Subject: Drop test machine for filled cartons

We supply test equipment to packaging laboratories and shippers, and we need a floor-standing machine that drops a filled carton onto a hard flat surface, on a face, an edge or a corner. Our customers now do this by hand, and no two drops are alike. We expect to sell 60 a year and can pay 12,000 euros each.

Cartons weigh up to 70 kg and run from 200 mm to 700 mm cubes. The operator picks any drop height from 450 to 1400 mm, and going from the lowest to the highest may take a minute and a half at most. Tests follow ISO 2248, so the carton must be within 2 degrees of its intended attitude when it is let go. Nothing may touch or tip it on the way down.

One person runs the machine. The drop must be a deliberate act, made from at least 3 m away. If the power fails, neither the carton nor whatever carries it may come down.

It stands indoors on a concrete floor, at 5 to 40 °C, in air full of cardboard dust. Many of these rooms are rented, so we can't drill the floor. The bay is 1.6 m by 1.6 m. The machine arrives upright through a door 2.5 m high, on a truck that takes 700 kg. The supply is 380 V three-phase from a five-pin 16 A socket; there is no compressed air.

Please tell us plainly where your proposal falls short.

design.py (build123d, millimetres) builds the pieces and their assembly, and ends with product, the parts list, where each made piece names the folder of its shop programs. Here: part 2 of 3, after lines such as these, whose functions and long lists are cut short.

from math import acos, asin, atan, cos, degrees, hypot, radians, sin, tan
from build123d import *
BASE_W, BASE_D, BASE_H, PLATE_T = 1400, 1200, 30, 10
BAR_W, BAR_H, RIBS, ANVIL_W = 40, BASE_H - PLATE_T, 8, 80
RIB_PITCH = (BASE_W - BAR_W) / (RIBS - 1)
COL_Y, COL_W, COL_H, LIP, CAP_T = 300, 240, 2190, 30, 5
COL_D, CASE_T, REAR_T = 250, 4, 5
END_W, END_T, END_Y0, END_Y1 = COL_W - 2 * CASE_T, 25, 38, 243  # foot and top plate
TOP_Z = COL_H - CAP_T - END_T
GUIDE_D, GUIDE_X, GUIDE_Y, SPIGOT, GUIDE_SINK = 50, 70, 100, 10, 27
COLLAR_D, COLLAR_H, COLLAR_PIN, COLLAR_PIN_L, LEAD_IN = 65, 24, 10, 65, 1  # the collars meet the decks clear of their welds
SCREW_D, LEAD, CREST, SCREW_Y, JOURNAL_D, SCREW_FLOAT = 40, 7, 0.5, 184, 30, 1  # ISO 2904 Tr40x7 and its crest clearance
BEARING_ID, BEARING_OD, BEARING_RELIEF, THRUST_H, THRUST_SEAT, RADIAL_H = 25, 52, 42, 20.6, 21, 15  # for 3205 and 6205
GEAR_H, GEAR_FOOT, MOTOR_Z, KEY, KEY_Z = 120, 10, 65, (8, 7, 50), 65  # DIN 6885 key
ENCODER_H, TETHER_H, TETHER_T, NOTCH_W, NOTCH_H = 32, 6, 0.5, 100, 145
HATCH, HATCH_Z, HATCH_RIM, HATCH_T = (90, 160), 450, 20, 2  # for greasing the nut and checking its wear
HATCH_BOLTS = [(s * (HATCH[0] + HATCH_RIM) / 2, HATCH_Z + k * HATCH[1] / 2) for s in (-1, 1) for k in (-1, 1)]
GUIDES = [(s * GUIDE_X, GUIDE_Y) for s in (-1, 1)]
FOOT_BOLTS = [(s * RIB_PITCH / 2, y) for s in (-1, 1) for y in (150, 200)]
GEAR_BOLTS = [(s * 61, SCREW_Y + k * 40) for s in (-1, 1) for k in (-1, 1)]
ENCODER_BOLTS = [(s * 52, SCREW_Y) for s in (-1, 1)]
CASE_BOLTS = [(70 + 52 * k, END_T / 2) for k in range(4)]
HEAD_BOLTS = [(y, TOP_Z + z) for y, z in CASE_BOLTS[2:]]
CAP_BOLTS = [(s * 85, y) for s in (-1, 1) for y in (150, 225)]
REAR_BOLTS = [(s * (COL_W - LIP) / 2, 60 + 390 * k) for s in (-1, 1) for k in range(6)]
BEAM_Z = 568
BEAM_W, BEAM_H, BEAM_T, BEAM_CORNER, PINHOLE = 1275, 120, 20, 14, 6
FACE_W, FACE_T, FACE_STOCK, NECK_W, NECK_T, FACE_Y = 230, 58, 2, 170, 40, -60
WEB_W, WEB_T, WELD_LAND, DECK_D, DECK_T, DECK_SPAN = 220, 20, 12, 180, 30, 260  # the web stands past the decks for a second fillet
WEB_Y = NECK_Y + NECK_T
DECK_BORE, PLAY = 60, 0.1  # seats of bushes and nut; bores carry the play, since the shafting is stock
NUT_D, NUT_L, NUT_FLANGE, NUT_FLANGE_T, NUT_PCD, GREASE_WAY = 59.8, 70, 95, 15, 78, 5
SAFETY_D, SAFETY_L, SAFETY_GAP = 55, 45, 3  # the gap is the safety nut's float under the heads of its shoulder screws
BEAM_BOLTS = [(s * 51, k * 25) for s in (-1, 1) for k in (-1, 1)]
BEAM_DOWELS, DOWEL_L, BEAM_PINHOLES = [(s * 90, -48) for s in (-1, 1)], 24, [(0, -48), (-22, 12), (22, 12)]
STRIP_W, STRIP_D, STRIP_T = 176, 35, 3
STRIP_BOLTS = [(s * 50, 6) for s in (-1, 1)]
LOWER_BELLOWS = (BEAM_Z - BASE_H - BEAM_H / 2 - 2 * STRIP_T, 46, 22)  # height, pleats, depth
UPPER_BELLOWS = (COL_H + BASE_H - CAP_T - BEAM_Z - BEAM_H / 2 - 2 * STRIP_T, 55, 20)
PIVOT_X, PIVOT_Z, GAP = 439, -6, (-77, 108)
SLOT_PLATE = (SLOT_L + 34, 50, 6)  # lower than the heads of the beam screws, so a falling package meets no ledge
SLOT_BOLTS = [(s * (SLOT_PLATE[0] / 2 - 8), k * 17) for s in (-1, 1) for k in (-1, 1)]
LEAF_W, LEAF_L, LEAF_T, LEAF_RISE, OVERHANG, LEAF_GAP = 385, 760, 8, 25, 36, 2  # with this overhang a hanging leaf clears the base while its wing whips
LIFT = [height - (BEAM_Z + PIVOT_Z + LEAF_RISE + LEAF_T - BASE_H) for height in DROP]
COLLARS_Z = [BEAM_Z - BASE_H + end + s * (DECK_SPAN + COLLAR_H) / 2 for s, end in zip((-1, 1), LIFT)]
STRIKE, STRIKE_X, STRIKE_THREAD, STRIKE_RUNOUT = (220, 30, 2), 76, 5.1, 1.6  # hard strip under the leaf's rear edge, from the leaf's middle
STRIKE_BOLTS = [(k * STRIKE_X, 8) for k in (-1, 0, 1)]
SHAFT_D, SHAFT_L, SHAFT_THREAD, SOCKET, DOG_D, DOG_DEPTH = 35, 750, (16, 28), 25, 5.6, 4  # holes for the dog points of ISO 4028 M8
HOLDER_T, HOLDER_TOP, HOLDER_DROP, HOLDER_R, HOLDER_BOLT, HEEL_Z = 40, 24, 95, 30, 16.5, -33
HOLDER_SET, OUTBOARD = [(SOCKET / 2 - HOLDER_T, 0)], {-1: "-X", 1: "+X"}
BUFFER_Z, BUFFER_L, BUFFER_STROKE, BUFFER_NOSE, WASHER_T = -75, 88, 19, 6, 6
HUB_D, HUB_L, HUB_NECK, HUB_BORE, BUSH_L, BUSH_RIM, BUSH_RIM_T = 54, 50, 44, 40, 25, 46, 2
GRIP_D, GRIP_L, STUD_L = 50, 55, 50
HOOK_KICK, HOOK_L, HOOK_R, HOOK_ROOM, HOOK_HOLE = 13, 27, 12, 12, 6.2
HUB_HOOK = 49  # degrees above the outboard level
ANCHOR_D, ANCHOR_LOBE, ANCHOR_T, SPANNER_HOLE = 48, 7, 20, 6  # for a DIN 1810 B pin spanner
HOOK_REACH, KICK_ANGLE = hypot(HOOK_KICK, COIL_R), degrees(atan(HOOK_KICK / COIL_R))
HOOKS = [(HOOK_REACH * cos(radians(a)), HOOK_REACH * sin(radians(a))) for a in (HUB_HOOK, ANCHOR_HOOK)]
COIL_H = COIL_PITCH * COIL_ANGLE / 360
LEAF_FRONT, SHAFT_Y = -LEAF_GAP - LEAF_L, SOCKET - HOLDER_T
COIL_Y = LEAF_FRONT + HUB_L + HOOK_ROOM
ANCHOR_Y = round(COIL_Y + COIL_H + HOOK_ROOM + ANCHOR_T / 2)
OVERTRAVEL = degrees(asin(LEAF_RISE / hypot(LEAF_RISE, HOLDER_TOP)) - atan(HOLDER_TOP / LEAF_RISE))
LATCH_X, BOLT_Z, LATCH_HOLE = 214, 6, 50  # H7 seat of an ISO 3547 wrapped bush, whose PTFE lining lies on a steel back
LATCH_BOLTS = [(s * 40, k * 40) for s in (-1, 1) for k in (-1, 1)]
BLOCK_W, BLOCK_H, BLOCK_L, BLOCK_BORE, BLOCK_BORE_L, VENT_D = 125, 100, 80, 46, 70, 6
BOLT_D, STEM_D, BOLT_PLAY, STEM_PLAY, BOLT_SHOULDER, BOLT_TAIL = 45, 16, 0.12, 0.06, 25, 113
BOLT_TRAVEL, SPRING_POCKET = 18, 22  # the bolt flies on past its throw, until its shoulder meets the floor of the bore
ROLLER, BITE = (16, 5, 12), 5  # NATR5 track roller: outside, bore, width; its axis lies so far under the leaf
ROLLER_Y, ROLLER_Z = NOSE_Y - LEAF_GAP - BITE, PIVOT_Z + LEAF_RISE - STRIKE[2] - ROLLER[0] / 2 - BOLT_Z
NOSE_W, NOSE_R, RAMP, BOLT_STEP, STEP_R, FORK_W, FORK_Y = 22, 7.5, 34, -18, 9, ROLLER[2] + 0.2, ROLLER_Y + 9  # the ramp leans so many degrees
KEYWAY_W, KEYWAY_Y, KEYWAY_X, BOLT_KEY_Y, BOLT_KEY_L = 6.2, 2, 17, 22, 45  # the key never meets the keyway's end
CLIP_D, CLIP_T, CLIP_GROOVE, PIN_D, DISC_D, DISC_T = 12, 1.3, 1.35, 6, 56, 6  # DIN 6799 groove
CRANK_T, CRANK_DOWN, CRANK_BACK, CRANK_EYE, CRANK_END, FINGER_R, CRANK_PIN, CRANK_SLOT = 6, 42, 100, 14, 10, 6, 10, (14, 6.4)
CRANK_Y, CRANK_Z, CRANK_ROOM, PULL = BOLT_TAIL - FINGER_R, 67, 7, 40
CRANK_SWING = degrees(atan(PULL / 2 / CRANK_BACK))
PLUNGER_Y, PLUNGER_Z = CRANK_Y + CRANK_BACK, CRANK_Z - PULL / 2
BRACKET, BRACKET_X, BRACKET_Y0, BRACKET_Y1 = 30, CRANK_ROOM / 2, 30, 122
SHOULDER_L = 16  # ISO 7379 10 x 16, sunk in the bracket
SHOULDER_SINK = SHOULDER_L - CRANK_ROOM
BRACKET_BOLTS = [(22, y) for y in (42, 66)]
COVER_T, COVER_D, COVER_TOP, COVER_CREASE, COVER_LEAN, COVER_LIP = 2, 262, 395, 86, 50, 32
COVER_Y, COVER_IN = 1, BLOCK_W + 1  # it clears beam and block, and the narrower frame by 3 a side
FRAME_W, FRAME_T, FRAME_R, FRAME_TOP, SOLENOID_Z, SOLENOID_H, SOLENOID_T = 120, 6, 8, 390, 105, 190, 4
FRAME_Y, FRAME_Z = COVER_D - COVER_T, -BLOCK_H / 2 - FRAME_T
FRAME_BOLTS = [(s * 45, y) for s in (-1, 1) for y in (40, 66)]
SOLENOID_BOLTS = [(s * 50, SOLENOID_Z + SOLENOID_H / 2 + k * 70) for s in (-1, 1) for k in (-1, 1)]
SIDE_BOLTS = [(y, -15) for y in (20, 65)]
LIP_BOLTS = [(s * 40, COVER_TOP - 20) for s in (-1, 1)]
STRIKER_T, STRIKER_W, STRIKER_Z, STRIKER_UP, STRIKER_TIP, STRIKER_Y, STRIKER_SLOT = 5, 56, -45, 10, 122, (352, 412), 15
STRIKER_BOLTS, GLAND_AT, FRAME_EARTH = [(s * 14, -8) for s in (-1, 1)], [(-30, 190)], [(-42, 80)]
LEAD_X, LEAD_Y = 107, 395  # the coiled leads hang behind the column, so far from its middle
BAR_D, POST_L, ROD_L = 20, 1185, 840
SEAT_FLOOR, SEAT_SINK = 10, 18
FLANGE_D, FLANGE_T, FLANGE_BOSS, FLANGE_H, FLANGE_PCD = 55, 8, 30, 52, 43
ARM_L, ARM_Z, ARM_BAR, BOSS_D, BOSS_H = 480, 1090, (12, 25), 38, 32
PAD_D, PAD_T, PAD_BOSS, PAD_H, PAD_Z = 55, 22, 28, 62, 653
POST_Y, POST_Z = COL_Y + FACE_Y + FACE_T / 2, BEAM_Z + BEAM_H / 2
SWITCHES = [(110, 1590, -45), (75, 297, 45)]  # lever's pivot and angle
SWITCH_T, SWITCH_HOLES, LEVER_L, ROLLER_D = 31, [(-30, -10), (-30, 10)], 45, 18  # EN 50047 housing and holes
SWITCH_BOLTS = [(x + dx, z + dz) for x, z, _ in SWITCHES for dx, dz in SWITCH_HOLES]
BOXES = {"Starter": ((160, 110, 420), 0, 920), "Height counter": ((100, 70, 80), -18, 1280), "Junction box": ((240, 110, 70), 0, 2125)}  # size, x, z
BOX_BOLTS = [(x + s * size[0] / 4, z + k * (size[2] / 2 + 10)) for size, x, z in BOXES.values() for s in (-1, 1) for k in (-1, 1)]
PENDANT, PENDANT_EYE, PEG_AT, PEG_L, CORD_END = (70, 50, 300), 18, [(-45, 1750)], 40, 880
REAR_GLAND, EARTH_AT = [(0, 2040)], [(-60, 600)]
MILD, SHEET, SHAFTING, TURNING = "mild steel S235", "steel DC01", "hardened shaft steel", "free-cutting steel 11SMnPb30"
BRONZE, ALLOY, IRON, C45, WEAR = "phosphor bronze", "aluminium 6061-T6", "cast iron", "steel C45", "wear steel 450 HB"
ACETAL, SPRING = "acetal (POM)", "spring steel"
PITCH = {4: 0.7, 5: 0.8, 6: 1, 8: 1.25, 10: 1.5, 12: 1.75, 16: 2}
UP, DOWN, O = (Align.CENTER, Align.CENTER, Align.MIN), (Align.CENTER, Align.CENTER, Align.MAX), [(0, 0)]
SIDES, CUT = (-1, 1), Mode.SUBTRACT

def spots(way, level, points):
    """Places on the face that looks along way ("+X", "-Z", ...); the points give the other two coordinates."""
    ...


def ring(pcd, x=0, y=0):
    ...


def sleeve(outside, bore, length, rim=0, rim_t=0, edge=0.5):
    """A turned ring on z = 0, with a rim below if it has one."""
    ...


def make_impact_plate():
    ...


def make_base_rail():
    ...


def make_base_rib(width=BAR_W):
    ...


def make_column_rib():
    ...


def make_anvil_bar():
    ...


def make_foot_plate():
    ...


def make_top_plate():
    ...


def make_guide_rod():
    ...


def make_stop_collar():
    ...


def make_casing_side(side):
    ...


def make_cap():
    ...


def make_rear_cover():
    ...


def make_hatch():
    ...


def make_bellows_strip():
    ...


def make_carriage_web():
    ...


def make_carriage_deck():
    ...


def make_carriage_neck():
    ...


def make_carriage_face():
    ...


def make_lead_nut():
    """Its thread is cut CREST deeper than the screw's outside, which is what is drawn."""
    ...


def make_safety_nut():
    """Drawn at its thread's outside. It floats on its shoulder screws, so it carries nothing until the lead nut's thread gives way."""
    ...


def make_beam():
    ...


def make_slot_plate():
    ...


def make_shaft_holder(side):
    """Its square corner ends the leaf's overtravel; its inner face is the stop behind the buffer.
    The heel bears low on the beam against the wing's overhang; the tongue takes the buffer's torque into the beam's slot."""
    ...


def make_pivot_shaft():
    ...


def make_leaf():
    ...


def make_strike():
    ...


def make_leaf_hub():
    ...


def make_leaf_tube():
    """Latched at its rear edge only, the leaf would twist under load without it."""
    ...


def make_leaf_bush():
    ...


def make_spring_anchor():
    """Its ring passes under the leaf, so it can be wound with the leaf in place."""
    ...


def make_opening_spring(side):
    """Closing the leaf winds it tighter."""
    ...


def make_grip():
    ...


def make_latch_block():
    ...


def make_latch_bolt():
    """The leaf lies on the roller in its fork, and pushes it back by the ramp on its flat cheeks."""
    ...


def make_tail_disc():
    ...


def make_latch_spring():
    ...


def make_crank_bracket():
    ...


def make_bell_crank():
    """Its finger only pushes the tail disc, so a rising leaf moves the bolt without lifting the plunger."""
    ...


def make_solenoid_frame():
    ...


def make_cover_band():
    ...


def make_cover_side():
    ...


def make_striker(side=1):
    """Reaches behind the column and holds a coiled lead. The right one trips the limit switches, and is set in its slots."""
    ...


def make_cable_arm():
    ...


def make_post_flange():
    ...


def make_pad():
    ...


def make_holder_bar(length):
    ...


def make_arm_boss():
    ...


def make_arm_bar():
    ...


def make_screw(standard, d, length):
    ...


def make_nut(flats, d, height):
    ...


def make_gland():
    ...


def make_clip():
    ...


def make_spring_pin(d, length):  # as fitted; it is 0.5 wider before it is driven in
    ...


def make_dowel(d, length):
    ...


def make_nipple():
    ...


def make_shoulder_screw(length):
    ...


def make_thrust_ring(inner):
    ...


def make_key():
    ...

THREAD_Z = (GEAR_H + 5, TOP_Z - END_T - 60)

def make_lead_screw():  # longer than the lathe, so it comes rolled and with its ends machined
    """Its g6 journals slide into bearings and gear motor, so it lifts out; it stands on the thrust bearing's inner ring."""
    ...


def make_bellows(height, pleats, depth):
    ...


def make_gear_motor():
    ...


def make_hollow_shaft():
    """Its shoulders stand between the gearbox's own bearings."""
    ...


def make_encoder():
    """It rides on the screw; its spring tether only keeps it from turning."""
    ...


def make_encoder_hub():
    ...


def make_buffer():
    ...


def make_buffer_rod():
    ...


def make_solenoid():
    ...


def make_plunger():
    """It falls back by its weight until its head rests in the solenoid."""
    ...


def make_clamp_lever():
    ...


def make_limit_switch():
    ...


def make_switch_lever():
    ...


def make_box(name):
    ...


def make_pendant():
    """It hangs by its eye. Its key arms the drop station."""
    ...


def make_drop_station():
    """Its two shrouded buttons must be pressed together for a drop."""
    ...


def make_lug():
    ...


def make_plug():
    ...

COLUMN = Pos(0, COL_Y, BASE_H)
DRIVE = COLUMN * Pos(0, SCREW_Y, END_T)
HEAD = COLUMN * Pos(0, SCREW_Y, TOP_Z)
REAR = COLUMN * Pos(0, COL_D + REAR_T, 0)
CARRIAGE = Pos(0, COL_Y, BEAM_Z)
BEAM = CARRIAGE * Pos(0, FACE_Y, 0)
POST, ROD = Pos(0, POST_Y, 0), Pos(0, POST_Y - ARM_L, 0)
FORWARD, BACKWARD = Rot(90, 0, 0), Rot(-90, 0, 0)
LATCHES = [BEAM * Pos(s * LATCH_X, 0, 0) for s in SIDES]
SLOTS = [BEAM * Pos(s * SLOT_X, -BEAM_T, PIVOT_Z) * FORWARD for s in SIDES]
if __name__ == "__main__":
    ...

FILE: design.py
    WINGS = [BEAM * Pos(s * PIVOT_X, -BEAM_T - SLOT_PLATE[2], PIVOT_Z) for s in SIDES]
    BUFFERS = [w * Pos(0, -HOLDER_T / 2, BUFFER_Z) * Rot(0, s * 90, 0) for s, w in zip(SIDES, WINGS)]
    LEAVES = [w * Pos(s * (OVERHANG - LEAF_W / 2), LEAF_FRONT + LEAF_L / 2, LEAF_RISE) for s, w in zip(SIDES, WINGS)]
    STRIKES = [leaf * Pos(-s * STRIKE_X, LEAF_L / 2 - STRIKE[1], -STRIKE[2]) for s, leaf in zip(SIDES, LEAVES)]
    ANCHORS = [w * Pos(0, ANCHOR_Y, 0) * Rot(0, 0, 90 - 90 * s) * FORWARD for s, w in zip(SIDES, WINGS)]
    ROLLERS = [latch * Pos(0, ROLLER_Y, BOLT_Z + ROLLER_Z) * Rot(0, 90, 0) for latch in LATCHES]
    ARMS = [BEAM * Pos(s * LEAD_X, LEAD_Y, STRIKER_Z + STRIKER_T / 2) for s in SIDES]
    HUBS_Y = (LEAF_FRONT + HUB_L, -HOLDER_T - BUSH_RIM_T - 0.5)
    COILS = [Plane((0, COIL_Y, 0), (s * cos(radians(HUB_HOOK + KICK_ANGLE)), 0, sin(radians(HUB_HOOK + KICK_ANGLE))), (0, 1, 0)).location for s in SIDES]
    COLLARS = [COLUMN * Pos(x, y, z) for z in COLLARS_Z for x, y in GUIDES]
    DECKS = [CARRIAGE * Pos(0, 0, z) for z in (-DECK_SPAN / 2, DECK_SPAN / 2 - DECK_T)]
    BOX_AT = {name: REAR * Pos(x, 0, z) for name, (_, x, z) in BOXES.items()}
    HUNG = REAR * Pos(PEG_AT[0][0], 2, PEG_AT[0][1] - (PENDANT_EYE - CRANK_PIN) / 2)
    STRIPS_Z = [BASE_H, BEAM_Z - BEAM_H / 2 - STRIP_T, BEAM_Z + BEAM_H / 2, BASE_H + COL_H - CAP_T - STRIP_T]
    STRIPS = [Pos(0, COL_Y, z) for z in STRIPS_Z]
    SWITCH_AT = [REAR * Pos(x, 0, z) for x, z, _ in SWITCHES]
    EARTHS = [*[latch * Pos(x, FRAME_Y - FRAME_T, z) * Rot(0, 0, 180) for latch in LATCHES for x, z in FRAME_EARTH], *[REAR * Pos(x, 0, z) * Rot(0, 180, 0) for x, z in EARTH_AT]]
    RIBS_X = [(k - (RIBS - 1) / 2) * RIB_PITCH for k in range(RIBS)]

    def screws(name, frames, *faces):
        standard, d, length = SCREWS[name].replace("M", "").replace("x", " ").split()
        return each(make_screw(standard, int(d), int(length)), frames, *[at for face in faces for at in spots(*face)])

    def each(piece, frames, *places):
        return [frame * place * piece for frame in frames for place in places or [Pos()]]

    SCREWS = {"Foot bolt": "ISO4762 M16x50", "Guide screw": "ISO10642 M12x40", "Motor screw": "ISO4762 M8x30", "Hatch screw": "ISO7380 M5x8",
              "Encoder screw": "ISO4762 M4x8", "Encoder set screw": "ISO4026 M4x8", "Casing screw": "ISO7380 M10x16", "Cap screw": "ISO7380 M8x20",
              "Strip screw": "ISO7380 M5x8", "Rear screw": "ISO7380 M4x10", "Nut screw": "ISO4762 M8x30", "Beam screw": "ISO7380 M12x40",
              "Slot screw": "ISO10642 M4x16", "Latch screw": "ISO7380 M8x35", "Bracket screw": "ISO4762 M8x45", "Frame screw": "ISO7380 M8x20",
              "Solenoid screw": "ISO4762 M6x10", "Cover screw": "ISO7380 M5x8", "Striker screw": "ISO7380 M5x10", "Clamp bolt": "ISO4017 M16x70",
              "Anchor screw": "ISO4028 M8x12", "Grip stud": "ROD M16x50", "Flange screw": "ISO4762 M5x16", "Switch screw": "ISO4762 M4x35",
              "Starter screw": "ISO7380 M5x8", "Earth screw": "ISO4762 M5x6", "Bar screw": "ISO10642 M8x25", "Holder screw": "ISO4028 M8x12",
              "Strike screw": "ISO7380 M4x6", "Disc screw": "ISO4762 M8x20"}

    assembly = Compound(children=[
        Pos(0, 0, BASE_H) * make_impact_plate(),  # Impact plate-1

        *each(make_base_rail(), [Pos(0, s * (BASE_D - BAR_W) / 2, 0) for s in SIDES]),  # Base rail
        *each(make_base_rib(), [Pos(x, 0, 0) for x in RIBS_X if abs(x) > RIB_PITCH]),  # Base rib
        *each(make_column_rib(), [Pos(x, 0, 0) for x in RIBS_X if abs(x) < RIB_PITCH]),  # Column rib
        make_anvil_bar(),  # Anvil bar-1
        COLUMN * make_foot_plate(),  # Foot plate-1
        *screws("Foot bolt", [COLUMN], ("+Z", END_T, FOOT_BOLTS)),  # Foot bolt
        *each(make_guide_rod(), [COLUMN], *spots("+Z", END_T - SPIGOT, GUIDES)),  # Guide rod
        *screws("Guide screw", [COLUMN], ("-Z", 0.1, GUIDES), ("+Z", TOP_Z + END_T - 0.1, GUIDES)),  # Guide screw
        *each(make_stop_collar(), COLLARS, Pos(0, 0, -COLLAR_H / 2)),  # Stop collar
        *each(make_spring_pin(COLLAR_PIN, COLLAR_PIN_L), COLLARS, *spots("+X", -COLLAR_PIN_L / 2, O)),  # Collar pin
        COLUMN * Pos(0, 0, TOP_Z) * make_top_plate(),  # Top plate-1
        DRIVE * Pos(0, 0, -THRUST_SEAT) * make_thrust_ring(inner=False),  # Thrust bearing outer-1
        DRIVE * Pos(0, 0, -THRUST_SEAT) * make_thrust_ring(inner=True),  # Thrust bearing inner-1
        HEAD * sleeve(BEARING_OD, 34, RADIAL_H, edge=0),  # Top bearing outer-1
        HEAD * sleeve(33.6, BEARING_ID, RADIAL_H, edge=0),  # Top bearing inner-1

        DRIVE * make_lead_screw(),  # Lead screw-1
        DRIVE * make_key(),  # Key-1
        DRIVE * make_gear_motor(),  # Gear motor-1
        DRIVE * make_hollow_shaft(),  # Hollow shaft-1
        *screws("Motor screw", [COLUMN], ("+Z", END_T + GEAR_FOOT, GEAR_BOLTS)),  # Motor screw
        HEAD * make_encoder(),  # Encoder-1
        HEAD * make_encoder_hub(),  # Encoder hub-1
        *screws("Encoder screw", [COLUMN], ("-Z", TOP_Z - TETHER_T, ENCODER_BOLTS)),  # Encoder screw
        *screws("Encoder set screw", [HEAD], ("+Y", JOURNAL_D / 2 + 8, [(0, -ENCODER_H - 6)])),  # Encoder set screw
        COLUMN * make_casing_side(-1),  # Left casing-1
        COLUMN * make_casing_side(1),  # Right casing-1
        COLUMN * Pos(0, 0, COL_H - CAP_T) * make_cap(),  # Cap-1
        *screws("Casing screw", [COLUMN], ("-X", -COL_W / 2, CASE_BOLTS + HEAD_BOLTS), ("+X", COL_W / 2, CASE_BOLTS + HEAD_BOLTS)),  # Casing screw
        *screws("Cap screw", [COLUMN], ("+Z", COL_H, CAP_BOLTS)),  # Cap screw
        COLUMN * Pos(0, COL_D, 0) * make_rear_cover(),  # Rear cover-1
        *screws("Rear screw", [REAR], ("+Y", 0, REAR_BOLTS)),  # Rear screw
        REAR * Pos(0, 0, HATCH_Z) * make_hatch(),  # Hatch-1
        *screws("Hatch screw", [REAR], ("+Y", HATCH_T, HATCH_BOLTS)),  # Hatch screw
        STRIPS[0] * Pos(0, 0, STRIP_T) * make_bellows(*LOWER_BELLOWS),  # Lower bellows-1
        STRIPS[2] * Pos(0, 0, STRIP_T) * make_bellows(*UPPER_BELLOWS),  # Upper bellows-1
        STRIPS[0] * make_bellows_strip(),  # Foot strip-1
        *each(make_bellows_strip(), STRIPS[1:]),  # Bellows strip
        *screws("Strip screw", STRIPS[0::2], ("+Z", STRIP_T, STRIP_BOLTS)),  # Strip screw
        *screws("Strip screw", STRIPS[1::2], ("-Z", 0, STRIP_BOLTS)),  # Strip screw
        CARRIAGE * Pos(0, WEB_Y, 0) * make_carriage_web(),  # Carriage web-1
        *each(make_carriage_deck(), DECKS),  # Carriage deck
        CARRIAGE * make_carriage_neck(),  # Carriage neck-1
        BEAM * Pos(0, FACE_T / 2, 0) * make_carriage_face(),  # Carriage face-1
        *each(sleeve(DECK_BORE, GUIDE_D + PLAY, DECK_T, edge=1), DECKS, *spots("+Z", 0, GUIDES)),  # Guide bush
        DECKS[0] * Pos(0, SCREW_Y, 0) * make_lead_nut(),  # Lead nut-1
        *screws("Nut screw", DECKS[:1], ("-Z", -NUT_FLANGE_T, ring(NUT_PCD, 0, SCREW_Y))),  # Nut screw
        *each(make_nipple(), DECKS[:1], *spots("+Y", SCREW_Y + NUT_FLANGE / 2, [(0, -NUT_FLANGE_T / 2)])),  # Grease nipple
        DECKS[1] * Pos(0, SCREW_Y, DECK_T + SHOULDER_L - SAFETY_GAP) * make_safety_nut(),  # Safety nut-1
        *each(make_shoulder_screw(SHOULDER_L), DECKS[1:], *spots("+Z", DECK_T, ring(NUT_PCD, 0, SCREW_Y))),  # Safety screw
        *each(make_dowel(PINHOLE, DOWEL_L), [BEAM], *spots("+Y", -DOWEL_L / 2, BEAM_DOWELS)),  # Beam dowel
        BEAM * make_beam(),  # Beam-1
        *each(sleeve(LATCH_HOLE, BOLT_D, BEAM_T), LATCHES, Pos(0, 0, BOLT_Z) * FORWARD),  # Latch bush
        *screws("Beam screw", [BEAM], ("-Y", -BEAM_T, BEAM_BOLTS)),  # Beam screw
        *each(make_slot_plate(), SLOTS),  # Slot plate
        *screws("Slot screw", SLOTS, ("+Z", SLOT_PLATE[2], SLOT_BOLTS)),  # Slot screw
        *each(make_latch_block(), LATCHES),  # Latch block
        *screws("Latch screw", LATCHES, ("-Y", -BEAM_T, LATCH_BOLTS)),  # Latch screw
        *each(make_latch_bolt(), LATCHES, Pos(0, 0, BOLT_Z)),  # Latch bolt
        *each(make_latch_spring(), LATCHES, Pos(0, BOLT_SHOULDER, BOLT_Z) * BACKWARD),  # Latch spring
        *each(make_clip(), LATCHES, Pos(0, BLOCK_L, BOLT_Z) * BACKWARD),  # Latch clip
        *each(sleeve(ROLLER[0], 10.05, ROLLER[2] - 1), ROLLERS, Pos(0, 0, 0.5 - ROLLER[2] / 2)),  # Latch roller
        *each(sleeve(10, ROLLER[1], ROLLER[2], edge=0), ROLLERS, Pos(0, 0, -ROLLER[2] / 2)),  # Roller core
        *each(make_dowel(ROLLER[1], NOSE_W), ROLLERS, Pos(0, 0, -NOSE_W / 2)),  # Roller pin
        *each(make_dowel(PIN_D, BOLT_KEY_L), LATCHES, *spots("-X", BLOCK_W / 2, [(BOLT_KEY_Y, BOLT_Z)])),  # Bolt key
        *each(make_tail_disc(), LATCHES, Pos(0, BOLT_TAIL, BOLT_Z) * BACKWARD),  # Tail disc
        *screws("Disc screw", LATCHES, ("+Y", BOLT_TAIL + DISC_T, [(0, BOLT_Z)])),  # Disc screw
        *each(make_crank_bracket(), LATCHES, Pos(0, 0, BLOCK_H / 2)),  # Crank bracket
        *screws("Bracket screw", LATCHES, ("+Z", BLOCK_H / 2 + BRACKET, BRACKET_BOLTS)),  # Bracket screw
        *each(make_bell_crank(), LATCHES, Pos(-CRANK_T / 2, CRANK_Y, CRANK_Z) * Plane.YZ.location),  # Bell crank
        *each(make_shoulder_screw(SHOULDER_L), LATCHES, *spots("-X", BRACKET_X + SHOULDER_SINK, [(CRANK_Y, CRANK_Z)])),  # Crank screw
        *each(make_solenoid_frame(), LATCHES),  # Solenoid frame
        *screws("Frame screw", LATCHES, ("-Z", FRAME_Z, FRAME_BOLTS)),  # Frame screw
        *each(make_solenoid(), LATCHES),  # Solenoid
        *each(make_plunger(), LATCHES, Pos(0, PLUNGER_Y, PLUNGER_Z)),  # Plunger
        *each(make_spring_pin(PIN_D, 32), LATCHES, *spots("+X", -16, [(PLUNGER_Y, PLUNGER_Z)])),  # Plunger pin
        *screws("Solenoid screw", LATCHES, ("-Y", FRAME_Y - FRAME_T - SOLENOID_T, SOLENOID_BOLTS)),  # Solenoid screw
        *each(make_gland(), LATCHES, *spots("-Z", FRAME_Z, GLAND_AT)),  # Gland
        *each(make_cover_band(), LATCHES),  # Cover band
        *each(make_cover_side(), LATCHES, *[Pos(s * (COVER_IN + COVER_T) / 2, 0, 0) for s in SIDES]),  # Cover side
        *screws("Cover screw", LATCHES, ("-X", -COVER_IN / 2 - COVER_T, SIDE_BOLTS), ("+X", COVER_IN / 2 + COVER_T, SIDE_BOLTS), ("+Y", COVER_D, LIP_BOLTS)),  # Cover screw
        LATCHES[0] * make_cable_arm(),  # Cable arm-1
        LATCHES[1] * make_striker(),  # Striker-1
        *screws("Striker screw", LATCHES, ("+Y", FRAME_Y + STRIKER_T, STRIKER_BOLTS)),  # Striker screw
        WINGS[0] * make_shaft_holder(-1),  # Left holder-1
        WINGS[1] * make_shaft_holder(1),  # Right holder-1
        *each(make_pivot_shaft(), WINGS, Pos(0, SHAFT_Y, 0) * FORWARD),  # Pivot shaft
        *[screws("Holder screw", [w], (OUTBOARD[s], s * (SHAFT_D / 2 - DOG_DEPTH + 12), HOLDER_SET))[0] for s, w in zip(SIDES, WINGS)],  # Holder screw
        *each(sleeve(45, 17, WASHER_T, edge=0), WINGS, Pos(0, SLOT_PLATE[2] + BEAM_T, 0) * BACKWARD),  # Clamp washer
        *screws("Clamp bolt", WINGS, ("+Y", SLOT_PLATE[2] + BEAM_T + WASHER_T, O)),  # Clamp bolt
        *each(make_leaf(), LEAVES),  # Leaf
        *each(make_strike(), STRIKES),  # Strike
        *screws("Strike screw", STRIKES, ("-Z", 0, STRIKE_BOLTS)),  # Strike screw
        *each(make_leaf_hub(), WINGS, *[Pos(0, y, 0) * FORWARD for y in HUBS_Y]),  # Leaf hub
        *each(make_leaf_tube(), WINGS, Pos(0, HUBS_Y[1] - HUB_L, 0) * FORWARD),  # Leaf tube
        *each(make_leaf_bush(), WINGS, Pos(0, LEAF_FRONT, 0) * BACKWARD, Pos(0, HUBS_Y[1], 0) * FORWARD),  # Leaf bush
        WINGS[0] * COILS[0] * make_opening_spring(-1),  # Left spring-1
        WINGS[1] * COILS[1] * make_opening_spring(1),  # Right spring-1
        *each(make_spring_anchor(), ANCHORS, Pos(0, 0, -ANCHOR_T / 2)),  # Spring anchor
        *screws("Anchor screw", ANCHORS, ("-Y", DOG_DEPTH - SHAFT_D / 2 - 12, O)),  # Anchor screw
        *each(make_grip(), WINGS, Pos(0, SHAFT_Y - SHAFT_L, 0) * FORWARD),  # Grip
        *screws("Grip stud", WINGS, ("-Y", SHAFT_Y - SHAFT_L - STUD_L / 2, O)),  # Grip stud
        *each(make_buffer(), BUFFERS, Pos(0, 0, BUFFER_NOSE - LEAF_RISE)),  # Buffer
        *each(make_buffer_rod(), BUFFERS, Pos(0, 0, -BUFFER_STROKE - LEAF_RISE)),  # Buffer rod
        *each(make_nut(30, 20, 10), BUFFERS, Pos(0, 0, LEAF_RISE)),  # Buffer nut
        POST * Pos(0, 0, POST_Z) * make_post_flange(),  # Post flange-1
        *screws("Flange screw", [POST], ("+Z", POST_Z + FLANGE_T, ring(FLANGE_PCD))),  # Flange screw
        POST * Pos(0, 0, POST_Z + SEAT_FLOOR) * make_holder_bar(POST_L),  # Post-1
        *each(make_arm_boss(), [POST, ROD], Pos(0, 0, ARM_Z - BOSS_H / 2)),  # Arm boss
        POST * Pos(0, -ARM_L / 2, ARM_Z) * make_arm_bar(),  # Arm bar-1
        *each(make_clamp_lever(), [at * Pos(BAR_D / 2, 0, ARM_Z) * Rot(a, 90, 0) for at, a in ((POST, -55), (ROD, -75))]),  # Clamp lever
        ROD * Pos(0, 0, PAD_Z + SEAT_FLOOR) * make_holder_bar(ROD_L),  # Holding rod-1
        ROD * Pos(0, 0, PAD_Z) * make_pad(),  # Pad-1
        *screws("Bar screw", [POST * Pos(0, 0, POST_Z), ROD * Pos(0, 0, PAD_Z)], ("-Z", 0, O)),  # Bar screw
        *each(make_limit_switch(), SWITCH_AT),  # Limit switch
        *each(make_switch_lever(), [at * Rot(0, -s[2], 0) for at, s in zip(SWITCH_AT, SWITCHES)]),  # Switch lever
        *screws("Switch screw", [REAR], ("+Y", SWITCH_T, SWITCH_BOLTS)),  # Switch screw
        BOX_AT["Starter"] * make_box("Starter"),  # Starter-1
        BOX_AT["Height counter"] * make_box("Height counter"),  # Height counter-1

        BOX_AT["Junction box"] * make_box("Junction box"),  # Junction box-1
        *screws("Starter screw", [REAR], ("+Y", 3, BOX_BOLTS)),  # Starter screw
        *each(make_shoulder_screw(PEG_L), [REAR], *spots("+Y", 0, PEG_AT)),  # Pendant peg
        HUNG * make_pendant(),  # Pendant-1
        *each(make_gland(), ARMS),  # Gland
        *each(make_gland(), [REAR], *spots("+Y", 0, REAR_GLAND)),  # Gland
        *each(make_lug(), EARTHS),  # Earth lug
        *screws("Earth screw", EARTHS, ("+Y", 1, O)),  # Earth screw
        Pos(55, CORD_END + 40, 32) * BACKWARD * make_plug(),  # Plug-1
        Pos(-55, CORD_END, 0) * make_drop_station(),  # Drop station-1
    ])

    BLUE, TEAL, SLATE, BLACK = "#3fa5fb paint", "#1c9cd4 anodised", "#272e3b paint", "#202228 paint"
    MADE = [(MILD, BLACK, "Impact plate, Base rail, Base rib, Column rib, Anvil bar, Foot plate, Top plate, Striker, Cable arm"),
            (MILD, SLATE, "Left casing, Right casing, Cap, Rear cover, Carriage web, Carriage deck, Carriage neck, Carriage face"),
            (MILD, BLUE, "Beam, Leaf, Leaf hub, Leaf tube, Solenoid frame, Arm boss, Arm bar"),
            (MILD, "blackened steel", "Left holder, Right holder, Spring anchor, Crank bracket, Stop collar, Bellows strip"),
            (MILD, "zinc steel", "Foot strip"), (SHEET, BLUE, "Cover band, Cover side"), (SHEET, SLATE, "Hatch"),
            (SHAFTING, "chrome", "Guide rod, Pivot shaft, Post, Holding rod"), (TURNING, "chrome", "Post flange, Pad"),
            (BRONZE, "bronze", "Lead nut, Safety nut"), (ACETAL, "black plastic", "Leaf bush"), (ALLOY, TEAL, "Slot plate, Grip"),
            (SPRING, "blackened steel", "Left spring, Right spring, Latch spring, Strike"), (IRON, "blackened steel", "Latch block"),
            (C45, "blackened steel", "Latch bolt"), (WEAR, "blackened steel", "Bell crank, Tail disc")]
    pieces = {name: {"folder": name.lower().replace(" ", "_"), "material": material, "finish": finish}
              for material, finish, names in MADE for name in names.split(", ")}
    pieces["Foot strip"]["folder"] = "bellows_strip"  # all four strips are zinc-plated; the upper three are passivated black

    pieces |= {name: {"bought": size} for name, size in SCREWS.items()}
    # Screws with a short grip come with a DIN 267-28 patch, which can be undone and is safe beside plastics; the earth screws stay bare, on toothed lugs
    for name in ("Encoder", "Casing", "Cap", "Hatch", "Strip", "Frame", "Solenoid", "Cover", "Striker", "Starter", "Strike", "Disc"):
        pieces[f"{name} screw"]["bought"] += " with nylon locking patch"

    def thread(male, d, pitch, a, b):
        return {"threads": [{"male": male, "d": d, "pitch": pitch, "from": a, "to": b}]}

    def unit(bought, finish, material="steel", **parts):
        return {name.replace("_", " "): {"bought": bought, "finish": finish, "material": material, "grams": grams} for name, grams in parts.items()}

    pieces |= {"Top bearing outer": {"bought": "BEARING 6205"}, "Top bearing inner": {"bought": "BEARING 6205"}, "Gland": {"bought": "GLAND M12"},
               "Latch clip": {"bought": "DIN6799 12"}, "Beam dowel": {"bought": "ISO2338 6x24"}, "Roller pin": {"bought": "ISO2338 5x22"}, "Bolt key": {"bought": "ISO2338 6x45"},
               **unit("slotted spring pin ISO 8752 10x65", "blackened steel", Collar_pin=25), **unit("slotted spring pin ISO 8752 6x32", "blackened steel", Plunger_pin=4),
               "Buffer nut": {"bought": "ISO4035 M20x1.5"}, **unit("earth ring lug M5, toothed", "zinc steel", "copper", Earth_lug=2),
               **unit("sealed double-row angular contact bearing 3205-2RS", "steel", Thrust_bearing_outer=120, Thrust_bearing_inner=60),
               **unit("self-lubricating bronze bush with graphite plugs 50x60x30", "bronze", BRONZE, Guide_bush=200),
               **unit("dry-running PTFE-lined bush 45x50x20", "blackened steel", "PTFE", Latch_bush=55),
               **unit("sealed needle track roller NATR5-PP, 16x5x12", "steel", Latch_roller=9, Roller_core=5),
               **unit("grease nipple DIN 71412 A M6", "zinc steel", Grease_nipple=3),
               **unit("pleated way cover 190 wide, opens to 1700", "#0d1018 fabric", "fabric", Lower_bellows=300),
               **unit("pleated way cover 190 wide, opens to 1900", "#0d1018 fabric", "fabric", Upper_bellows=400),
               **unit("rolled lead screw Tr40x7, C45", "steel", Lead_screw=18000), **unit("parallel key DIN 6885 A 8x7x50", "steel", Key=21),
               **unit("hollow-shaft bevel gear motor with spring brake, 380 V 750 W, 140 rpm, 45 Nm", "grey paint", "aluminium", Gear_motor=19000, Hollow_shaft=800),
               **unit("through-bore encoder 24 V, 100 pulses, with spring tether for 1.5 mm end float", "black paint", "aluminium", Encoder=250, Encoder_hub=100),
               **unit("pull solenoid 380 V AC, 250 N, 40 mm stroke, captive plunger", "grey paint", Solenoid=6500, Plunger=1000),
               **unit("hydraulic shock absorber M20x1.5, 19 mm stroke, 100 J, side loads to 15 degrees, spring return", "blackened steel", Buffer=130, Buffer_rod=15),
               **unit("roller-lever limit switch EN 50047, 250 V 5 A, trips at 20 degrees, spring return", "zinc steel", "zinc", Limit_switch=130, Switch_lever=25),
               **unit("reversing starter 380 V with isolator, 10 A fuses, leakage breaker, phase-sequence and overload relays, emergency stop, "
                      "24 V supply, two-hand relay, drop timer and drop contactor", "light grey paint", Starter=5500),
               **unit("preset counter 24 V with encoder input and stop relay, in a wall housing", "light grey plastic", "ABS", Height_counter=350),
               **unit("junction box with terminals and three cable glands", "light grey plastic", "PC", Junction_box=500),
               **unit("four-way pendant switch 24 V: key, up, down, emergency stop", "yellow plastic", "ABS", Pendant=600),
               **unit("two-hand control station 24 V with two shrouded drop buttons and 10 m cable", "yellow plastic", "ABS", Drop_station=900),
               **unit("shoulder screw ISO 7379 10 x 16, M8, with nylon locking patch", "blackened steel", Safety_screw=24),
               **unit("mains plug IEC 60309 16 A 400 V 3P+N+E", "red plastic", "PA6", Plug=180),
               **unit("adjustable clamp lever M8x25", "black paint", "zinc", Clamp_lever=75),
               **unit("shoulder screw ISO 7379 10 x 16, M8", "blackened steel", Crank_screw=24), **unit("shoulder screw ISO 7379 10 x 40, M8", "blackened steel", Pendant_peg=38),
               **unit("heavy washer DIN 6340 M16", "blackened steel", Clamp_washer=64)}
    pieces["Lead screw"] |= thread(True, SCREW_D, LEAD, [0, 0, THREAD_Z[0]], [0, 0, THREAD_Z[1]])
    pieces["Beam screw"] |= thread(True, 12, PITCH[12], [0, 0, 0], [0, 0, -40]) | {"material": "steel", "grams": 42}
    pieces["Buffer"] |= thread(True, 20, 1.5, [0, 0, 0], [0, 0, BUFFER_L])
    for name in ("Left holder", "Right holder"):
        pieces[name] |= thread(False, 20, 1.5, [-LEAF_RISE, -HOLDER_T / 2, BUFFER_Z], [LEAF_RISE, -HOLDER_T / 2, BUFFER_Z])
    for name in ("Beam screw", "Latch screw", "Slot screw", "Casing screw", "Strip screw", "Cover screw", "Flange screw"):
        pieces[name]["finish"] = "zinc steel"
    pieces["Clamp lever"] |= thread(True, 8, PITCH[8], [0, 0, 0], [0, 0, 25])
    for name in ("Crank screw", "Pendant peg", "Safety screw"):
        pieces[name] |= thread(True, 8, PITCH[8], [0, 0, 0], [0, 0, -13])
    for name in ("Holder screw", "Anchor screw"):
        pieces[name] |= thread(True, 8, PITCH[8], [0, 0, 0], [0, 0, DOG_DEPTH + 0.3 - 12]) | {"material": "steel", "grams": 3}
    pieces["Grease nipple"] |= thread(True, 6, PITCH[6], [0, 0, 0], [0, 0, -5.5])
    pieces["Encoder hub"] |= thread(False, 4, PITCH[4], [0, JOURNAL_D / 2, -ENCODER_H - 6], [0, 23, -ENCODER_H - 6])

    def c(name, last=1, first=1):
        return [f"{name}-{k}" for k in range(first, last + 1)]

    def put(copies, way=None, travel=60):
        step = {"put": [copies] if isinstance(copies, str) else copies}
        return step | {"from": list(spots(way, 0, O)[0].z_axis.direction), "travel": travel} if way else step

    def group(name, steps, way=None, travel=60):
        return [{"group": name, "steps": steps}, put("@" + name, way, travel)]

    def at(frame, x=0, y=0, z=0):
        return list((frame * Pos(x, y, z)).position)

    def joint(name, kind, on, place, axis, limits=None, **more):
        return {"name": name, "type": kind, "on": on, "moves": name, "at": place, "axis": axis, **({"range": limits} if limits else {}), **more}

    X, Y, Z = [1, 0, 0], [0, 1, 0], [0, 0, 1]
    bodies = {"frame": [], "screw": ["Lead screw-1", "Key-1", "Hollow shaft-1", "Thrust bearing inner-1", "Top bearing inner-1", "Encoder hub-1", "Encoder set screw-1"],
              "lift": ["Carriage web-1", *c("Carriage deck", 2), "Carriage neck-1", "Carriage face-1", *c("Guide bush", 4), "Lead nut-1", *c("Nut screw", 4),
                       *c("Bellows strip", 2), *c("Strip screw", 6, 3), "Beam-1", *c("Beam screw", 4), *c("Slot plate", 2), *c("Slot screw", 8),
                       *c("Latch block", 2), *c("Latch screw", 8), *c("Crank bracket", 2), *c("Bracket screw", 4), *c("Crank screw", 2),
                       *c("Solenoid frame", 2), *c("Frame screw", 8), *c("Solenoid", 2), *c("Solenoid screw", 8), *c("Gland", 4), *c("Cover band", 2),
                       *c("Cover side", 4), *c("Cover screw", 12), "Striker-1", *c("Striker screw", 4), "Post flange-1", *c("Flange screw", 4), "Post-1",
                       "Bar screw-1", *c("Earth lug", 2), *c("Earth screw", 2), "Cable arm-1", "Grease nipple-1", "Safety nut-1", *c("Safety screw", 4), *c("Beam dowel", 2), *c("Latch bush", 2), *c("Bolt key", 2)],
              "arm": [*c("Arm boss", 2), "Arm bar-1"], "arm lock": ["Clamp lever-1"], "rod lock": ["Clamp lever-2"], "rod": ["Holding rod-1", "Pad-1", "Bar screw-2"],
              "upper limit": ["Switch lever-1"], "lower limit": ["Switch lever-2"]}
    # All welds are MIG fillets; each deck has an 8 mm one above and one below, and the neck has upright ones of 5 mm, which pass the casing's lips.
    # The leaf hubs are welded on a mandrel; the tube is welded to the rear hub, and stitched to the leaf on both sides.
    # Bearings, bought bushes and dowels are drawn at their nominal sizes
    joins = [*[[bar, "Impact plate-1", "weld"] for bar in c("Base rail", 2) + c("Base rib", 6) + c("Column rib", 2) + ["Anvil bar-1"]],
             *[[part, "Carriage web-1", "weld"] for part in c("Carriage deck", 2) + ["Carriage neck-1"]], ["Carriage face-1", "Carriage neck-1", "weld"],
             *[[f"Collar pin-{k + 1}", f"Guide rod-{k % 2 + 1}", "press"] for k in range(4)], *[[boss, "Arm bar-1", "weld"] for boss in c("Arm boss", 2)],
             *[[bush, f"Carriage deck-{k // 2 + 1}", "press"] for k, bush in enumerate(c("Guide bush", 4))],
             ["Thrust bearing outer-1", "Foot plate-1", "press"], ["Top bearing outer-1", "Top plate-1", "press"],
             *[[dowel, "Carriage face-1", "press"] for dowel in c("Beam dowel", 2)], ["Pendant-1", "Pendant peg-1", "rests"], ["Safety nut-1", "Carriage deck-2", "rests"],
             ["Lower bellows-1", "Foot strip-1", "glue"], ["Lower bellows-1", "Bellows strip-1", "glue"],
             ["Upper bellows-1", "Bellows strip-2", "glue"], ["Upper bellows-1", "Bellows strip-3", "glue"]]
    TURN = 360 / LEAD
    joints = [joint("screw", "hinge", "frame", at(DRIVE), [0, 0, -1], [end * TURN for end in LIFT]),
              joint("lift", "slide", "frame", at(CARRIAGE, 0, GUIDE_Y), Z, LIFT, holds_by=["Lead nut-1", "Lead screw-1"]),  # and by the motor's brake
              joint("arm lock", "screw", "arm", at(POST, 0, 0, ARM_Z), X, [0, 60], pitch=PITCH[8]),  # no stop: beside the column its handle is reset on its ratchet for further turns
              joint("rod lock", "screw", "arm", at(ROD, 0, 0, ARM_Z), X, [0, 7 * 360], pitch=PITCH[8], comes_out=True),
              joint("arm", "turn-slide", "lift", at(POST, 0, 0, ARM_Z), Z, {"slide": [POST_Z + FLANGE_H + BOSS_H / 2 - ARM_Z, 700], "turn": [-100, 30]},
                    after={"arm lock": 60}, holds_by=["Clamp lever-1", "Post-1"], comes_out=True),
              joint("rod", "slide", "arm", at(ROD, 0, 0, ARM_Z), Z, [-400, ARM_Z - BOSS_H / 2 - PAD_Z - PAD_H],
                    after={"rod lock": 60}, holds_by=["Clamp lever-2", "Holding rod-1"], comes_out=True),
              joint("upper limit", "hinge", "frame", at(SWITCH_AT[0]), [0, -1, 0], [0, 45], holds_by=["Limit switch-1", "Switch lever-1"]),
              joint("lower limit", "hinge", "frame", at(SWITCH_AT[1]), Y, [0, 45], holds_by=["Limit switch-2", "Switch lever-2"])]
    stops = [{"joint": "lift", "at": LIFT[0], "between": ["Carriage deck-1", "Stop collar-1"]},
             {"joint": "lift", "at": LIFT[1], "between": ["Carriage deck-2", "Stop collar-3"]}]
    followers = [{"joint": f"{end} limit", "between": [f"Switch lever-{k}", "Striker-1"], "toward": -1} for k, end in ((1, "upper"), (2, "lower"))]
    loops, springs, latch_steps, cover_steps, wing_steps = [], [], [], [], []
    for k, s, side, out in ((1, -1, "left", "-X"), (2, 1, "right", "+X")):
        def my(name, count=0):
            return c(name, k * count, (k - 1) * count + 1) if count else f"{name}-{k}"
        gap, leaf, buffer, bolt, roller, crank, release = (f"{side} {what}" for what in ("gap", "leaf", "buffer", "bolt", "roller", "crank", "release"))
        holder, spring, wing, latch = f"{side.title()} holder-1", f"{side.title()} spring-1", WINGS[k - 1], LATCHES[k - 1]
        hubs, bushes = my("Leaf hub", 2), my("Leaf bush", 2)
        bodies |= {gap: [holder, spring, *map(my, ("Pivot shaft", "Holder screw", "Clamp washer", "Clamp bolt", "Spring anchor", "Anchor screw", "Grip", "Grip stud", "Buffer", "Buffer nut"))],
                   leaf: [my("Leaf"), *hubs, my("Leaf tube"), *bushes, my("Strike"), *my("Strike screw", 3)], buffer: [my("Buffer rod")], roller: [my("Latch roller")],
                   bolt: [*map(my, ("Latch bolt", "Latch spring", "Latch clip", "Roller core", "Roller pin", "Tail disc", "Disc screw"))],
                   crank: [my("Bell crank")], release: [my("Plunger"), my("Plunger pin")]}
        joins += [*[[hub, my("Leaf"), "weld"] for hub in hubs], *[[bush, hub, "press"] for bush, hub in zip(bushes, hubs)],
                  [my("Leaf tube"), my("Leaf"), "weld"], [my("Leaf tube"), hubs[1], "weld"],
                  *[[wall, my("Cover band"), "weld"] for wall in my("Cover side", 2)],
                  [my("Roller pin"), my("Latch bolt"), "press"], [my("Bolt key"), my("Latch block"), "press"], [my("Latch bush"), "Beam-1", "press"],
                  [my("Plunger pin"), my("Plunger"), "press"], [my("Latch clip"), my("Latch bolt"), "snap"]]
        # The gap is set with the leaf hanging, the clamp bolt slack by a quarter turn and a hand under the grip
        joints += [joint(gap, "slide", "lift", at(wing), [s, 0, 0], GAP, holds_by=[my("Clamp washer"), "Beam-1"]),
                   joint(release, "slide", "lift", at(latch, 0, PLUNGER_Y, PLUNGER_Z), Z, [0, PULL], holds_by="load"),  # up only while the current flows
                   joint(crank, "hinge", "lift", at(latch, 0, CRANK_Y, CRANK_Z), X, [0, 2 * CRANK_SWING]),
                   joint(bolt, "slide", "lift", at(latch, 0, 0, BOLT_Z), Y, [0, BOLT_TRAVEL]), joint(roller, "hinge", bolt, at(ROLLERS[k - 1]), X),
                   joint(leaf, "hinge", gap, at(wing), [0, -s, 0], [-OVERTRAVEL, 90], after={release: PULL}, holds_by=[my("Strike"), my("Latch roller")]),
                   joint(buffer, "slide", gap, at(BUFFERS[k - 1]), [s, 0, 0], [0, BUFFER_STROKE])]
        stops += [*[{"joint": gap, "at": end, "between": [holder, "Beam-1"]} for end in GAP],
                  *[{"joint": leaf, "at": end, "between": [my("Leaf"), holder]} for end in (-OVERTRAVEL, 90)],
                  {"joint": bolt, "at": 0, "between": [my("Latch clip"), my("Latch block")]},
                  {"joint": bolt, "at": BOLT_TRAVEL, "between": [my("Latch bolt"), my("Latch block")]},
                  *[{"joint": release, "at": end, "between": [my("Plunger"), my("Solenoid")]} for end in (0, PULL)]]
        followers += [{"joint": buffer, "between": [my("Buffer rod"), my("Leaf")], "toward": -1},
                      {"joint": bolt, "between": [my("Tail disc"), my("Bell crank")], "toward": -1}]
        slope = radians(CRANK_SWING)
        loops += [{"between": [crank, release], "type": "slot", "at": at(latch, 0, PLUNGER_Y, PLUNGER_Z), "axis": X, "along": [0, cos(slope), -sin(slope)]}]
        springs += [{"copy": my("Latch spring"), "from": ["lift", at(latch, 0, BLOCK_BORE_L, BOLT_Z)], "to": [bolt, at(latch, 0, BOLT_SHOULDER, BOLT_Z)]},
                    {"copy": spring, "from": [gap, at(wing, s * HOOKS[1][0], COIL_Y + COIL_H + HOOK_L, HOOKS[1][1])],
                     "to": [leaf, at(wing, s * HOOKS[0][0], COIL_Y - HOOK_L, HOOKS[0][1])]}]
        latch_steps += [put(my("Latch bush"), "+Y"), *group(f"{side} latch", [
            put(my("Latch block")), put(my("Bolt key"), "+X"), put(my("Latch spring"), "-Y", 80),
            *group(f"{side} roller bolt", [put(my("Latch bolt")), put([my("Latch roller"), my("Roller core")], "-Y"), put(my("Roller pin"), "+X")], "-Y", 120),
            put(my("Latch clip"), "-X", 80), put(my("Tail disc"), "+Y"), put(my("Disc screw"), "+Y"),
            put(my("Crank bracket"), "+Z"), put(my("Bracket screw", 2), "+Z"), put(my("Bell crank"), "+Z", 100), put(my("Crank screw"), "-X"),
            put(my("Solenoid frame"), "-Z"), put(my("Frame screw", 4), "-Z"), put(my("Earth lug"), "-Y", 20), put(my("Earth screw"), "-Y", 20),
            put([my("Solenoid"), my("Plunger")], "+Z", 360), put(my("Solenoid screw", 4), "-Y", 20), put(my("Plunger pin"), "-X"), put(my("Gland"), "-Z")], "+Y")]
        cover_steps += [*group(f"{side} cover", [put(my("Cover band")), put(my("Cover side", 2)[0], "-X"), put(my("Cover side", 2)[1], "+X")], "+Z", 480),
                        *[put(my("Cover screw", 6)[i:i + 2], way, 15) for i, way in ((0, "-X"), (2, "+X"), (4, "+Y"))]]
        # With the leaf open, a pin spanner turns the anchor through PRELOAD less 90, until the dog point of its screw finds the hole in the shaft.
        wing_steps += [*group(f"{side} wing", [
            put(my("Leaf")), put(hubs, "-Z"), put(my("Leaf tube"), "-Z"), put(bushes[0], "-Y"), put(bushes[1], "+Y"), put(my("Strike"), "-Z"), put(my("Strike screw", 3), "-Z"),
            put(spring, "+Y", 30), put(my("Spring anchor"), "+Y", 30),
            *group(f"{side} shaft", [put(holder), put(my("Pivot shaft"), "-Y"), put(my("Holder screw"), out)], "+Y", 790), put(my("Anchor screw"), "-Z"), put(my("Grip stud"), "-Y"),
            put(my("Grip"), "-Y"), put([my("Buffer"), my("Buffer rod")], out, 100), put(my("Buffer nut"), out)], "-Y"),
            put(my("Clamp washer"), "+Y"), put(my("Clamp bolt"), "+Y", 80)]

    order = [
        *group("base", [put("Impact plate-1"), put(c("Base rail", 2), "-Z"), put("Anvil bar-1", "-Z"), put(c("Base rib", 6) + c("Column rib", 2), "-Z")]),
        *group("guides", [put("Foot plate-1"), put(["Thrust bearing outer-1", "Thrust bearing inner-1"], "+Z"), put(c("Guide rod", 2), "+Z"),
                          put(c("Guide screw", 2), "-Z")], "+Z"), put(c("Foot bolt", 4), "+Z"),
        # The gear motor centres itself on the lead screw before it is screwed down
        put(["Gear motor-1", "Hollow shaft-1"], "+Y", 200), *group("spindle", [put("Lead screw-1"), put("Key-1", "-Y")], "+Z", 200), put(c("Motor screw", 4), "+Z"),
        put(c("Stop collar", 2), "+Z", 2000), put("Collar pin-1", "-X", 80), put("Collar pin-2", "+X", 80),
        *group("carriage", [put("Carriage web-1"), put(c("Carriage deck", 2), "+Y"), put("Carriage neck-1", "-Y"), put("Carriage face-1", "-Y"),
                            put(c("Guide bush", 2), "-Z"), put(c("Guide bush", 4, 3), "+Z"), put(c("Beam dowel", 2), "-Y"),
                            put("Lead nut-1", "-Z", 80), put(c("Nut screw", 4), "-Z"), put("Grease nipple-1", "+Y")], "+Z", 1900),
        # The safety nut is turned down to the deck, then back to the next holes
        put("Safety nut-1", "+Z", 1600), put(c("Safety screw", 4), "+Z"),
        put(c("Stop collar", 4, 3), "+Z", 550), put("Collar pin-3", "-X", 80), put("Collar pin-4", "+X", 80), put(["Encoder-1", "Encoder hub-1"], "+Z", 80),
        *group("head", [put("Top plate-1"), put(["Top bearing outer-1", "Top bearing inner-1"], "-Z")], "+Z"), put(c("Guide screw", 4, 3), "+Z"),
        put(c("Encoder screw", 2), "-Z"), put("Encoder set screw-1", "+Y", 20),
        *group("lower bellows", [put("Lower bellows-1"), put("Foot strip-1", "-Z"), put("Bellows strip-1", "+Z")], "-Y", 150),
        put(c("Strip screw", 2), "+Z", 20), put(c("Strip screw", 6, 5), "-Z", 20),
        *group("upper bellows", [put("Upper bellows-1"), put("Bellows strip-2", "-Z"), put("Bellows strip-3", "+Z")], "-Y", 150), put(c("Strip screw", 4, 3), "+Z", 20),
        put("Left casing-1", "-X"), put(c("Casing screw", 6), "-X"), put("Right casing-1", "+X"), put(c("Casing screw", 12, 7), "+X"),
        put("Cap-1", "+Z"), put(c("Cap screw", 4), "+Z"), put(c("Strip screw", 8, 7), "-Z", 20),
        {"put": ["Rear cover-1"], "path": [[0, 0, 230], [0, 100, 0]]}, put(c("Rear screw", 12), "+Y"), put("Gland-5", "+Y"), put("Hatch-1", "+Y"), put(c("Hatch screw", 4), "+Y"),
        *group("crossbeam", [put("Beam-1"), put(c("Slot plate", 2), "-Y"), put(c("Slot screw", 8), "-Y"), *latch_steps, put(c("Latch screw", 8), "-Y"), *cover_steps], "-Y", 400),
        put(c("Beam screw", 4), "-Y"), *wing_steps, put(["Cable arm-1", "Striker-1"], "+Y"), put(c("Striker screw", 4), "+Y"), put(c("Gland", 4, 3), "+Z"),
        *group("post", [put("Post flange-1"), put("Post-1", "+Z"), put("Bar screw-1", "-Z")], "+Z"), put(c("Flange screw", 4), "+Z"),
        *group("holder arm", [put("Arm bar-1"), put("Arm boss-1", "+Y"), put("Arm boss-2", "-Y")], "+Z", 800),
